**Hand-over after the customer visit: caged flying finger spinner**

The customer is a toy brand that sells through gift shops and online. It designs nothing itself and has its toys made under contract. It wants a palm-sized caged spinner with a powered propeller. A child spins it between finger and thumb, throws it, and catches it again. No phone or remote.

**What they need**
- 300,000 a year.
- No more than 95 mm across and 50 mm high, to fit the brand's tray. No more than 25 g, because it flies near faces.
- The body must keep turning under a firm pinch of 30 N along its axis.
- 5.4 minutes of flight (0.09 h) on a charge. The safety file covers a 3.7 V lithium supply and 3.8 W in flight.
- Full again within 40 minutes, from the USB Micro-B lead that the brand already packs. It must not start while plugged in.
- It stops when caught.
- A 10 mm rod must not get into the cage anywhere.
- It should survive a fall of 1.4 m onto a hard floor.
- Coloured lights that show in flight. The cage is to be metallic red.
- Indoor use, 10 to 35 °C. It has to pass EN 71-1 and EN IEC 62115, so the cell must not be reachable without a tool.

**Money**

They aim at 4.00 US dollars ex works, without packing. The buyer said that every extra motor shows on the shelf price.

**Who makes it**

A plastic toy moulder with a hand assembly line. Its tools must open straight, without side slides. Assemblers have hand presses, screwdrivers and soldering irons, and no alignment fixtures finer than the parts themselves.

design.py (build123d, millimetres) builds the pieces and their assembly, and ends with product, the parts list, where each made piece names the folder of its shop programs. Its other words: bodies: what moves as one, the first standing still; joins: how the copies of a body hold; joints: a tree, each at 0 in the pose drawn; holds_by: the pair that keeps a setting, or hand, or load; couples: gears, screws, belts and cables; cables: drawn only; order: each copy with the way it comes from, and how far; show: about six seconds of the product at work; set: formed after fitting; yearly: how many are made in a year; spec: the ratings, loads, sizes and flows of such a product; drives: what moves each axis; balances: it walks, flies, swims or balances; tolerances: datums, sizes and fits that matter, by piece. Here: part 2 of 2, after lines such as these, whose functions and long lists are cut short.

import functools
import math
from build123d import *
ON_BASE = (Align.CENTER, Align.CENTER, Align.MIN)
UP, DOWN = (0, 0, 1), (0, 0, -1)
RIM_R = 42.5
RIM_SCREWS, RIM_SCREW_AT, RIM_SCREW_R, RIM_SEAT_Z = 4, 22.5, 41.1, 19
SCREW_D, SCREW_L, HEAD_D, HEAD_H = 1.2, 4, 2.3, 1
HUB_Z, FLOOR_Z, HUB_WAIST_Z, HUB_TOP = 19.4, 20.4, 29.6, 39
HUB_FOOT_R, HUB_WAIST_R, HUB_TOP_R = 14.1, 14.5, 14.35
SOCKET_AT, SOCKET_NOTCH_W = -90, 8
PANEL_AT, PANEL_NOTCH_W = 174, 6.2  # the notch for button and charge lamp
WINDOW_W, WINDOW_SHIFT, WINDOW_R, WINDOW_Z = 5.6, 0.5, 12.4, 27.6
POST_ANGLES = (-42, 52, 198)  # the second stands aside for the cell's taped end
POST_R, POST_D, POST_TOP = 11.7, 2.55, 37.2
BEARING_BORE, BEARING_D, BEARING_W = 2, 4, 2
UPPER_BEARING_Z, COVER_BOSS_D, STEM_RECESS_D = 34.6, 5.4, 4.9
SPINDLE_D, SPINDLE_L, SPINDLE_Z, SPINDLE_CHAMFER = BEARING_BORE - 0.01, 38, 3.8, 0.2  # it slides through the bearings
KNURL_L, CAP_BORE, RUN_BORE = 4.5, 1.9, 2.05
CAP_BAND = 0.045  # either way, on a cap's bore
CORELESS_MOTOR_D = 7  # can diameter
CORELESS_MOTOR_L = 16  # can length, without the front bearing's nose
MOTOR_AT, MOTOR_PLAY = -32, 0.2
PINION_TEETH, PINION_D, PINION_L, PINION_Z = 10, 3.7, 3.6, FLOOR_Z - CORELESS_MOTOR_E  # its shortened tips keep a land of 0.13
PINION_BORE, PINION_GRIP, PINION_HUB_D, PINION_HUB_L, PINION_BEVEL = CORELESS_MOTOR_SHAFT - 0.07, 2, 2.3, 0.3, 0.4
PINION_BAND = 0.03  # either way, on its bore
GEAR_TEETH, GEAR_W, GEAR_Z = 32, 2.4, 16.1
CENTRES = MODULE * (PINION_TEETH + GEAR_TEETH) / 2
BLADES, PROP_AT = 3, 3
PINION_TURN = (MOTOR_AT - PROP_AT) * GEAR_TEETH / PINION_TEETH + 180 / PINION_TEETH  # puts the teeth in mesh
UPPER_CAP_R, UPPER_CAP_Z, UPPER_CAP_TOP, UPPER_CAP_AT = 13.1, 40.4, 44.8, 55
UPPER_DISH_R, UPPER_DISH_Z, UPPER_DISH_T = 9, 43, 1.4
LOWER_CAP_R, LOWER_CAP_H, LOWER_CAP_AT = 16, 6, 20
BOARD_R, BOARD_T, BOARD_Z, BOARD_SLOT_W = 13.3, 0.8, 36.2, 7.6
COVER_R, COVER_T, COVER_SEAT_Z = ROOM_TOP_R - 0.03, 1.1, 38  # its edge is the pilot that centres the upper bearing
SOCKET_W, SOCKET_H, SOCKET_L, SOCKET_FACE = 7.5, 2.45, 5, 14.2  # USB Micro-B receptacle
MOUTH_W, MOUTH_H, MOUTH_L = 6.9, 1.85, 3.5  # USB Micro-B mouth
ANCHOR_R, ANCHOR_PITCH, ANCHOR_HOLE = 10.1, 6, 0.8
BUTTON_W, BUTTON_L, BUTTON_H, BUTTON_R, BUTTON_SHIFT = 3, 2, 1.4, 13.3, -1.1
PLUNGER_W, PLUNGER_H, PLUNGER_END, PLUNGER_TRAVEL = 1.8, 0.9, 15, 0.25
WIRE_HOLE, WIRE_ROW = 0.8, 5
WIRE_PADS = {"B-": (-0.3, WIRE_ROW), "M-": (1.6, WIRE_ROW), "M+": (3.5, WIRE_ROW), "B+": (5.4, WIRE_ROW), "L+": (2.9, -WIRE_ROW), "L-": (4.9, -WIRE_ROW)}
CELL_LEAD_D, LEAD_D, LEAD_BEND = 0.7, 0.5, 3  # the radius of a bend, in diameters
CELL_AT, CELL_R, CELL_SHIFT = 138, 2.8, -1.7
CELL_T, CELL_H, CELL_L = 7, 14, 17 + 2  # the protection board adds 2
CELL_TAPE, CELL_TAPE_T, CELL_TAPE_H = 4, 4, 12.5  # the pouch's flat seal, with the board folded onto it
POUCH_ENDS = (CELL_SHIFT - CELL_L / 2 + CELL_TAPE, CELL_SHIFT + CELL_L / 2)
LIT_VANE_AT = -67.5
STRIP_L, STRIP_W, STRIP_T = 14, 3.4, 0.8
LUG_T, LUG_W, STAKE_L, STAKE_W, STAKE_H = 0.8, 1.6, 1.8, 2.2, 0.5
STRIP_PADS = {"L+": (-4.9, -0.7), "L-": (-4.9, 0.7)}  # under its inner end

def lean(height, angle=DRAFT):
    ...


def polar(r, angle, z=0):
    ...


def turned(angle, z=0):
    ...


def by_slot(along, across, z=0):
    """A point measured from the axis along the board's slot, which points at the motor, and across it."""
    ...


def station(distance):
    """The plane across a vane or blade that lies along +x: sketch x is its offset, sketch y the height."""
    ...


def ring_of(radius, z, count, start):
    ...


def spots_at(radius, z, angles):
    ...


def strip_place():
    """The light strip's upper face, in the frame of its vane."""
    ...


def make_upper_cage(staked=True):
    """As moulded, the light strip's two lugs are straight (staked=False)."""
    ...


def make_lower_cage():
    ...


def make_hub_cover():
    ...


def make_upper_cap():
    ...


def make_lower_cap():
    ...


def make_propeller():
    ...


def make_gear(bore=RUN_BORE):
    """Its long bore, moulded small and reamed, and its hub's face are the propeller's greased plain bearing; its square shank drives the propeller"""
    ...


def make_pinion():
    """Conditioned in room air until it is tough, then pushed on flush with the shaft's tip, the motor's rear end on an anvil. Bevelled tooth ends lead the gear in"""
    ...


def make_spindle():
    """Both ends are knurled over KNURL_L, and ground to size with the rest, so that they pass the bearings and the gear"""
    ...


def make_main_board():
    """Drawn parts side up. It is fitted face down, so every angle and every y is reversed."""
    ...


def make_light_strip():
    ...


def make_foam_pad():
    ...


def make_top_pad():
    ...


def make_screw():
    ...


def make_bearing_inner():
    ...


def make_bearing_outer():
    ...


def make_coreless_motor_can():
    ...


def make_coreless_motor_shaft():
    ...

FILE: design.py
def make_cell():
    """It stands on edge along y: the pouch, and the thinner taped end that holds its protection board."""
    with BuildPart() as pouch:
        with Locations((0, CELL_TAPE / 2, CELL_H / 2)):
            Box(CELL_T, CELL_L - CELL_TAPE, CELL_H)
        fillet(pouch.edges().filter_by(Axis.Y), 1.5)
        fillet(pouch.faces().filter_by(Plane.XZ).edges(), 0.8)
    with BuildPart() as cell:
        with Locations(((CELL_TAPE_T - CELL_T) / 2 + 0.1, -CELL_L / 2, CELL_H / 2)):
            Box(CELL_TAPE_T - 0.2, CELL_TAPE + 1, CELL_TAPE_H, align=(Align.CENTER, Align.MIN, Align.CENTER))
        fillet(cell.edges().filter_by(Axis.Y), 1.2)
        fillet(cell.faces().sort_by(Axis.Y)[0].edges(), 0.8)
        add(pouch.part)
    return cell.part


def socket_outline(width, height, bevel):
    """The Micro-B section; its narrow side lies towards the board."""
    w, h = width / 2, height / 2
    with BuildSketch() as outline:
        Polygon((-w, -h), (w, -h), (w, h - bevel), (w - bevel, h), (bevel - w, h), (-w, h - bevel), align=None)
        fillet(outline.vertices(), 0.35)
    return outline.sketch


def make_socket():
    """It hangs under the board, which lies on z = 0, and opens towards +x."""
    with BuildPart() as socket:
        for depth, mode, size in ((SOCKET_L, Mode.ADD, (SOCKET_W, SOCKET_H, 1.1)), (MOUTH_L, Mode.SUBTRACT, (MOUTH_W, MOUTH_H, 0.9))):
            with BuildSketch(station(SOCKET_FACE)):
                with Locations((0, -SOCKET_H / 2)):
                    add(socket_outline(*size))
            extrude(amount=-depth, mode=mode)
        with Locations((SOCKET_FACE - MOUTH_L, 0, -SOCKET_H / 2 - 0.25)):  # contact tongue
            Box(MOUTH_L - 0.6, 5, 0.6, align=(Align.MIN, Align.CENTER, Align.CENTER))
        with Locations(*[(ANCHOR_R, side * ANCHOR_PITCH / 2, -1) for side in (-1, 1)]):
            Cylinder(ANCHOR_HOLE / 2 - 0.05, 1 + BOARD_T, align=ON_BASE)
    return socket.part


def make_button_body():
    with BuildPart() as body:
        with Locations((BUTTON_R, 0, -BUTTON_H / 2)):
            Box(BUTTON_L, BUTTON_W, BUTTON_H)
        with Locations((BUTTON_R - PLUNGER_TRAVEL, 0, -BUTTON_H / 2)):
            Box(BUTTON_L, PLUNGER_W + 0.1, PLUNGER_H + 0.1, align=(Align.MIN, Align.CENTER, Align.CENTER), mode=Mode.SUBTRACT)
    return body.part


def make_button_plunger():
    with BuildPart() as plunger:
        with Locations((BUTTON_R, 0, -BUTTON_H / 2)):
            Box(PLUNGER_END - BUTTON_R, PLUNGER_W, PLUNGER_H, align=(Align.MIN, Align.CENTER, Align.CENTER))
        fillet(plunger.faces().sort_by(Axis.X)[-1].edges(), 0.3)
    return plunger.part


# Leads

def lead(colour, d, *corners):
    """A wire that runs straight from corner to corner and is bent round each. All of them turn with the cage."""
    ways = [(end - start).normalized() for start, end in zip(corners, corners[1:])]
    stations = [(corners[0], ways[0])]
    for corner, come, go in zip(corners[1:], ways, ways[1:]):
        half = lean(LEAD_BEND * d, come.get_angle(go) / 2)
        stations += [(corner - come * half, come), (corner + go * half, go)]
    stations.append((corners[-1], ways[-1]))
    return {"d": d, "finish": f"{colour} pvc", "through": [["cage", list(at), list(way)] for at, way in stations]}


def up_to(pad, z):
    """The last two corners of a lead: under its hole, and at the board."""
    return by_slot(*WIRE_PADS[pad], z), by_slot(*WIRE_PADS[pad], BOARD_Z)


def cell_lead(pad, colour, z, reach):
    """It leaves the taped end, and its slack hangs in a loop beside the motor"""
    start = (turned(CELL_AT, z) * Pos(CELL_R + 0.1, POUCH_ENDS[0] - CELL_TAPE / 2)).position
    fall, low = start - polar(reach, CELL_AT), FLOOR_Z + 1
    return lead(colour, CELL_LEAD_D, start, fall, Vector(fall.X, fall.Y, low), *up_to(pad, low))


def motor_lead(pad, colour, offset, drop, z):
    """It goes over the can's rim and down the slot's mouth, and its slack lies round the can"""
    cap, along = FLOOR_Z + CORELESS_MOTOR_L - 0.4, WIRE_PADS[pad][0]
    over, behind = cap + LEAD_BEND * LEAD_D + 0.05, WIRE_ROW + 2
    return lead(colour, LEAD_D, by_slot(CENTRES + offset, 0, cap), by_slot(CENTRES + offset, 0, over), by_slot(*drop, over), by_slot(*drop, z),
                by_slot(CENTRES + 2.5, behind, z), by_slot(along + 2, behind, z), *up_to(pad, z))


def light_lead(pad, colour, x, z):
    """It passes under the strip's staked lug and enters the hub by the window; its slack lies in a loop over the floor"""
    strip, (along, across) = Plane(turned(LIT_VANE_AT) * strip_place()), STRIP_PADS[pad]
    under = -STRIP_T - STAKE_H - 0.5
    outside = [strip.from_local_coords(at) for at in ((along, across, -STRIP_T - 0.3), (along - 1.2, across, under), (-STRIP_L / 2 - 2, across, under))]
    loop = [Vector(x + 0.5, -HUB_WAIST_R, WINDOW_Z - 3.5), Vector(x, -10.5, z), Vector(-4.5, -10.5, z), Vector(-5.5, -6.8, z)]
    return lead(colour, LEAD_D, *outside, *loop, *up_to(pad, z))


if __name__ == "__main__":
    screw, inner, outer = make_screw(), make_bearing_inner(), make_bearing_outer()
    motor = Pos(polar(CENTRES, MOTOR_AT)) * Rot(Z=MOTOR_AT)
    cell = turned(CELL_AT, FLOOR_Z) * Pos(CELL_R + CELL_T / 2, 0)
    button = turned(PANEL_AT, BOARD_Z) * Pos(0, BUTTON_SHIFT)
    bearing_heights = (HUB_Z, UPPER_BEARING_Z)
    assembly = Compound(children=[
        turned(LOWER_CAP_AT) * make_lower_cap(),  # Lower cap-1
        turned(UPPER_CAP_AT) * make_upper_cap(),  # Upper cap-1
        Pos(0, 0, SPINDLE_Z) * make_spindle(),  # Spindle-1
        *[Pos(0, 0, z) * inner for z in bearing_heights],  # Bearing inner ring
        *[Pos(0, 0, z) * outer for z in bearing_heights],  # Bearing outer ring
        Location() * make_upper_cage(),  # Upper cage-1
        Location() * make_lower_cage(),  # Lower cage-1
        Location() * make_hub_cover(),  # Hub cover-1
        *[place * screw for place in spots_at(POST_R, COVER_SEAT_Z, POST_ANGLES)],  # Cover screw
        *[place * screw for place in ring_of(RIM_SCREW_R, RIM_SEAT_Z, RIM_SCREWS, RIM_SCREW_AT)],  # Rim screw
        turned(PROP_AT) * make_propeller(),  # Propeller-1
        turned(PROP_AT) * make_gear(),  # Propeller gear-1
        motor * turned(PINION_TURN, PINION_Z) * make_pinion(),  # Pinion-1
        motor * Pos(0, 0, FLOOR_Z) * Rot(X=180) * make_coreless_motor_can(),  # Motor can-1
        motor * Pos(0, 0, FLOOR_Z) * Rot(X=180) * make_coreless_motor_shaft(),  # Motor shaft-1
        cell * Pos(0, CELL_SHIFT) * make_cell(),  # Cell-1
        cell * Pos(CELL_T / 2, 0, CELL_H / 2) * Rot(Y=90) * make_foam_pad(),  # Foam pad-1
        cell * Pos(0, 0, CELL_H) * make_top_pad(),  # Top pad-1
        Pos(0, 0, BOARD_Z + BOARD_T) * Rot(X=180) * make_main_board(),  # Main board-1
        turned(SOCKET_AT, BOARD_Z) * make_socket(),  # USB socket-1
        button * make_button_body(),  # Button body-1
        button * make_button_plunger(),  # Button plunger-1
        turned(LIT_VANE_AT) * strip_place() * Pos(0, 0, -STRIP_T) * make_light_strip(),  # Light strip-1
    ])

MOTOR = "coreless motor 7 x 16, shaft 1, 3.7 V, 50000 rpm"
BEARING = "ball bearing 672ZZ, 2 x 4 x 2"
CELL = "lithium polymer pouch cell 701417, 3.7 V, 100 mAh, 20C discharge, 3C fast charge, with protection board, 19 long"
BUTTON = "side-push tactile switch 3 x 2 x 1.4, surface mount, 1.6 N, 12 V 50 mA"
COVER_SCREWS = [f"Cover screw-{k + 1}" for k in range(len(POST_ANGLES))]
RIM_SCREW_COPIES = [f"Rim screw-{k + 1}" for k in range(RIM_SCREWS)]

product = {
    "name": "Caged flying finger spinner",
    "yearly": 300000,
    "pieces": {
        "Upper cage": {"folder": "upper_cage", "material": "PP", "finish": "#d4141a metallic paint", "set": True},
        "Lower cage": {"folder": "lower_cage", "material": "PP", "finish": "#d4141a metallic paint"},
        "Hub cover": {"folder": "hub_cover", "material": "PP", "finish": "black plastic"},
        "Upper cap": {"folder": "upper_cap", "material": "PP", "finish": "black plastic"},
        "Lower cap": {"folder": "lower_cap", "material": "PP", "finish": "black plastic"},
        "Propeller": {"folder": "propeller", "material": "PP", "finish": "white plastic"},
        "Propeller gear": {"folder": "propeller_gear", "material": "acetal (POM)", "finish": "white plastic"},
        "Pinion": {"folder": "pinion", "material": "PA6", "finish": "#c4a050 plastic"},
        "Spindle": {"folder": "spindle", "material": "stainless steel 420", "finish": "stainless steel"},
        "Main board": {"folder": "main_board", "material": "FR4", "finish": "green"},
        "Light strip": {"folder": "light_strip", "material": "FR4", "finish": "white"},
        "Foam pad": {"folder": "foam_pad", "material": "foam", "finish": "dark grey foam"},
        "Top pad": {"folder": "top_pad", "material": "foam", "finish": "dark grey foam"},
        "Cover screw": {"bought": f"TAPPING {SCREW_D}x{SCREW_L}"},
        "Rim screw": {"bought": f"TAPPING {SCREW_D}x{SCREW_L}"},
        "Bearing inner ring": {"bought": BEARING, "material": "steel", "finish": "steel", "grams": 0.03},
        "Bearing outer ring": {"bought": BEARING, "material": "steel", "finish": "steel", "grams": 0.08},
        "Motor can": {"bought": MOTOR, "material": "steel, nickel plated", "finish": "nickel", "grams": 2.5},
        "Motor shaft": {"bought": MOTOR, "material": "stainless steel", "finish": "steel", "grams": 0.15},
        "Cell": {"bought": CELL, "material": "foil pouch, lithium polymer", "finish": "silver foil", "grams": 3},
        "USB socket": {"bought": "USB Micro-B receptacle, 5 V 1.8 A", "material": "stainless steel", "finish": "nickel", "inside": "black plastic", "grams": 0.22},
        "Button body": {"bought": BUTTON, "material": "steel and nylon", "finish": "steel", "grams": 0.05},
        "Button plunger": {"bought": BUTTON, "material": "nylon", "finish": "#c9a26b plastic", "grams": 0.01},
    },
    "bodies": {
        "grip": ["Lower cap-1", "Upper cap-1", "Spindle-1", "Bearing inner ring-1", "Bearing inner ring-2"],
        "cage": ["Upper cage-1", "Lower cage-1", "Hub cover-1", "Bearing outer ring-1", "Bearing outer ring-2", "Motor can-1", "Cell-1",
                 "Foam pad-1", "Top pad-1", "Main board-1", "USB socket-1", "Button body-1", "Light strip-1", *COVER_SCREWS, *RIM_SCREW_COPIES],
        "rotor": ["Propeller-1", "Propeller gear-1"],
        "armature": ["Motor shaft-1", "Pinion-1"],
        "plunger": ["Button plunger-1"],
    },
    "joins": [
        # The inner rings slide on the spindle: the cage stands on its collar, and the upper cap's nose stops it upward
        ["Upper cap-1", "Spindle-1", "press"], ["Lower cap-1", "Spindle-1", "press"],
        ["Bearing outer ring-1", "Upper cage-1", "press"], ["Bearing outer ring-2", "Hub cover-1", "press"],
        ["Motor can-1", "Upper cage-1", "press"], ["Pinion-1", "Motor shaft-1", "press"], ["Propeller-1", "Propeller gear-1", "press"],
        # The latches hold the halves until the four rim screws are driven
        ["Lower cage-1", "Upper cage-1", "snap"], ["Foam pad-1", "Cell-1", "glue"], ["Top pad-1", "Cell-1", "glue"], ["Upper cage-1", "Light strip-1", "stake"],
        ["USB socket-1", "Main board-1", "solder"], ["Button body-1", "Main board-1", "solder"],
    ],
    "joints": [
        {"name": "spin", "type": "hinge", "on": "grip", "moves": "cage", "at": [0, 0, HUB_Z + BEARING_W / 2], "axis": UP},
        # The rotor runs on the spindle, but is listed on the cage, against which the motor drives it
        {"name": "propeller", "type": "hinge", "on": "cage", "moves": "rotor", "at": [0, 0, GEAR_Z], "axis": UP},
        {"name": "motor", "type": "hinge", "on": "cage", "moves": "armature", "at": list(polar(CENTRES, MOTOR_AT, FLOOR_Z)), "axis": UP},
        # The switch's own dome returns the plunger; it is inside the bought unit
        {"name": "button", "type": "slide", "on": "cage", "moves": "plunger", "at": list(polar(BUTTON_R, PANEL_AT, BOARD_Z - BUTTON_H / 2) + polar(BUTTON_SHIFT, PANEL_AT + 90)),
         "axis": list(polar(-1, PANEL_AT)), "range": [0, PLUNGER_TRAVEL], "holds_by": ["Button plunger-1", "Button body-1"]},
    ],
    "couples": [{"follows": "motor", "drive": "propeller", "ratio": -GEAR_TEETH / PINION_TEETH, "between": ["Pinion-1", "Propeller gear-1"]}],
    # At 3.7 V and 1 A the motor gives 0.64 mN m at 36,500 rpm; through 3.2 to 1 that is 1.8 mN m at 11,400 rpm, and 3.7 mN m at the 2 A of the start.
    # The propeller then turns at 8,400 rpm and the cage back at 3,000; they lift about 0.24 N (0.21 N at 3.4 V) against a weight of 0.2 N.
    "drives": [{"joint": "propeller", "by": ["Motor can-1", "Motor shaft-1"], "rated": 0.0018, "peak": 0.0037, "speed": 68000, "brake": False}],
    "balances": True,
    # Pinion and caps are held by their press fits alone, which stay tight over the whole band
    "tolerances": {
        "Pinion": {"features": [{"at": [PINION_BORE / 2, 0, PINION_GRIP / 2], "size": [-PINION_BAND, PINION_BAND]}]},
        "Lower cap": {"features": [{"at": [CAP_BORE / 2, 0, SPINDLE_Z + KNURL_L / 2], "size": [-CAP_BAND, CAP_BAND]}]},
        "Upper cap": {"features": [{"at": [CAP_BORE / 2, 0, SPINDLE_Z + SPINDLE_L - KNURL_L / 2], "size": [-CAP_BAND, CAP_BAND]}]},
    },
    # Rails: VBAT, 3.7 V from the cell, 1 A in flight and 2 A in the ramped start; VBUS, 5 V and 0.26 A from the socket, for the charger U1, which lights the lamp D2 through Q4.
    # Cell: red and black leads to J2; U1 charges it only while the thermistor over it reads 3 to 44 C. Motor: red and blue leads from J3, switched low-side
    # by Q1 (15 A) with the flyback diode D1. Lights: red and black leads from J4, 16 mA, switched low-side by Q2.
    # Button SW1 and shake switch SW2 are on the board, at inputs of the controller U2.
    # Stop: U2 turns Q1 off at a catch (SW2, held shut by the spin, opens), at a stall (VBAT sags) and at the button; R2 holds it off in reset,
    # and Q3 as long as the socket has power. There is no brake or encoder.
    "cables": [
        cell_lead("B+", "red", 32, 4.6), cell_lead("B-", "black", 30.5, 2.3),
        motor_lead("M+", "red", -CORELESS_MOTOR_D / 5, (10.8, 2.6), 31.5), motor_lead("M-", "blue", CORELESS_MOTOR_D / 5, (11.6, 1.2), 30),
        light_lead("L+", "red", 0, 23.2), light_lead("L-", "black", 1.4, 22),
    ],
    # Each lead has about 30 mm inside the hub. They are soldered from the board's bare side while it stands on edge over the hub, the cell's last, which has no step here
    "order": [
        {"put": ["Upper cage-1"]},
        {"put": ["Bearing inner ring-1", "Bearing outer ring-1"], "from": DOWN, "travel": 12},
        {"group": "motor", "steps": [{"put": ["Motor can-1", "Motor shaft-1"]}, {"put": ["Pinion-1"], "from": DOWN, "travel": 8}]},
        {"put": ["@motor"], "from": UP, "travel": 26},
        {"put": ["Light strip-1"], "from": DOWN, "travel": 16},
        {"group": "cell", "steps": [{"put": ["Cell-1"]}, {"put": ["Foam pad-1"], "from": list(polar(1, CELL_AT)), "travel": 6},
                                    {"put": ["Top pad-1"], "from": UP, "travel": 4}]},
        {"put": ["@cell"], "from": UP, "travel": 22},
        {"group": "board", "steps": [{"put": ["Main board-1"]}, {"put": ["USB socket-1"], "from": DOWN, "travel": 5},
                                     {"put": ["Button body-1", "Button plunger-1"], "from": DOWN, "travel": 5}]},
        {"put": ["@board"], "from": UP, "travel": 8},
        {"group": "cover", "steps": [{"put": ["Hub cover-1"]}, {"put": ["Bearing inner ring-2", "Bearing outer ring-2"], "from": UP, "travel": 5}]},
        {"put": ["@cover"], "from": UP, "travel": 6},
        {"put": COVER_SCREWS, "from": UP, "travel": 8},
        # The rotor is captive between the collar and the lower cap, on which the spindle stands while the hub and the upper cap go on
        {"group": "spindle", "steps": [{"put": ["Propeller gear-1"]}, {"put": ["Propeller-1"], "from": DOWN, "travel": 9},
                                       {"put": ["Spindle-1"], "from": UP, "travel": 16}, {"put": ["Lower cap-1"], "from": DOWN, "travel": 10}]},
        {"put": ["@spindle"], "from": DOWN, "travel": 30},
        {"put": ["Upper cap-1"], "from": UP, "travel": 7},
        {"put": ["Lower cage-1"], "from": DOWN, "travel": 20},
        {"put": RIM_SCREW_COPIES, "from": UP, "travel": 26},
    ],
    "show": [
        {"move": {"button": PLUNGER_TRAVEL}, "seconds": 0.3},
        {"move": {"button": 0}, "light": True, "seconds": 0.3},
        {"move": {"propeller": -540, "spin": 140}, "seconds": 1.6, "steady": True},
        {"move": {"propeller": -2700, "spin": 720}, "seconds": 4, "steady": True},
    ],
    "spec": {"size": [2 * RIM_R, 2 * RIM_R, 45], "grams": 20, "volts": 3.7, "watts": 3.8, "run_hours": 0.09,
             "loads": [{"on": "Upper cap-1", "newtons": 30, "way": DOWN, "at": [0, 0, UPPER_DISH_Z]}]},  # a firm pinch
}
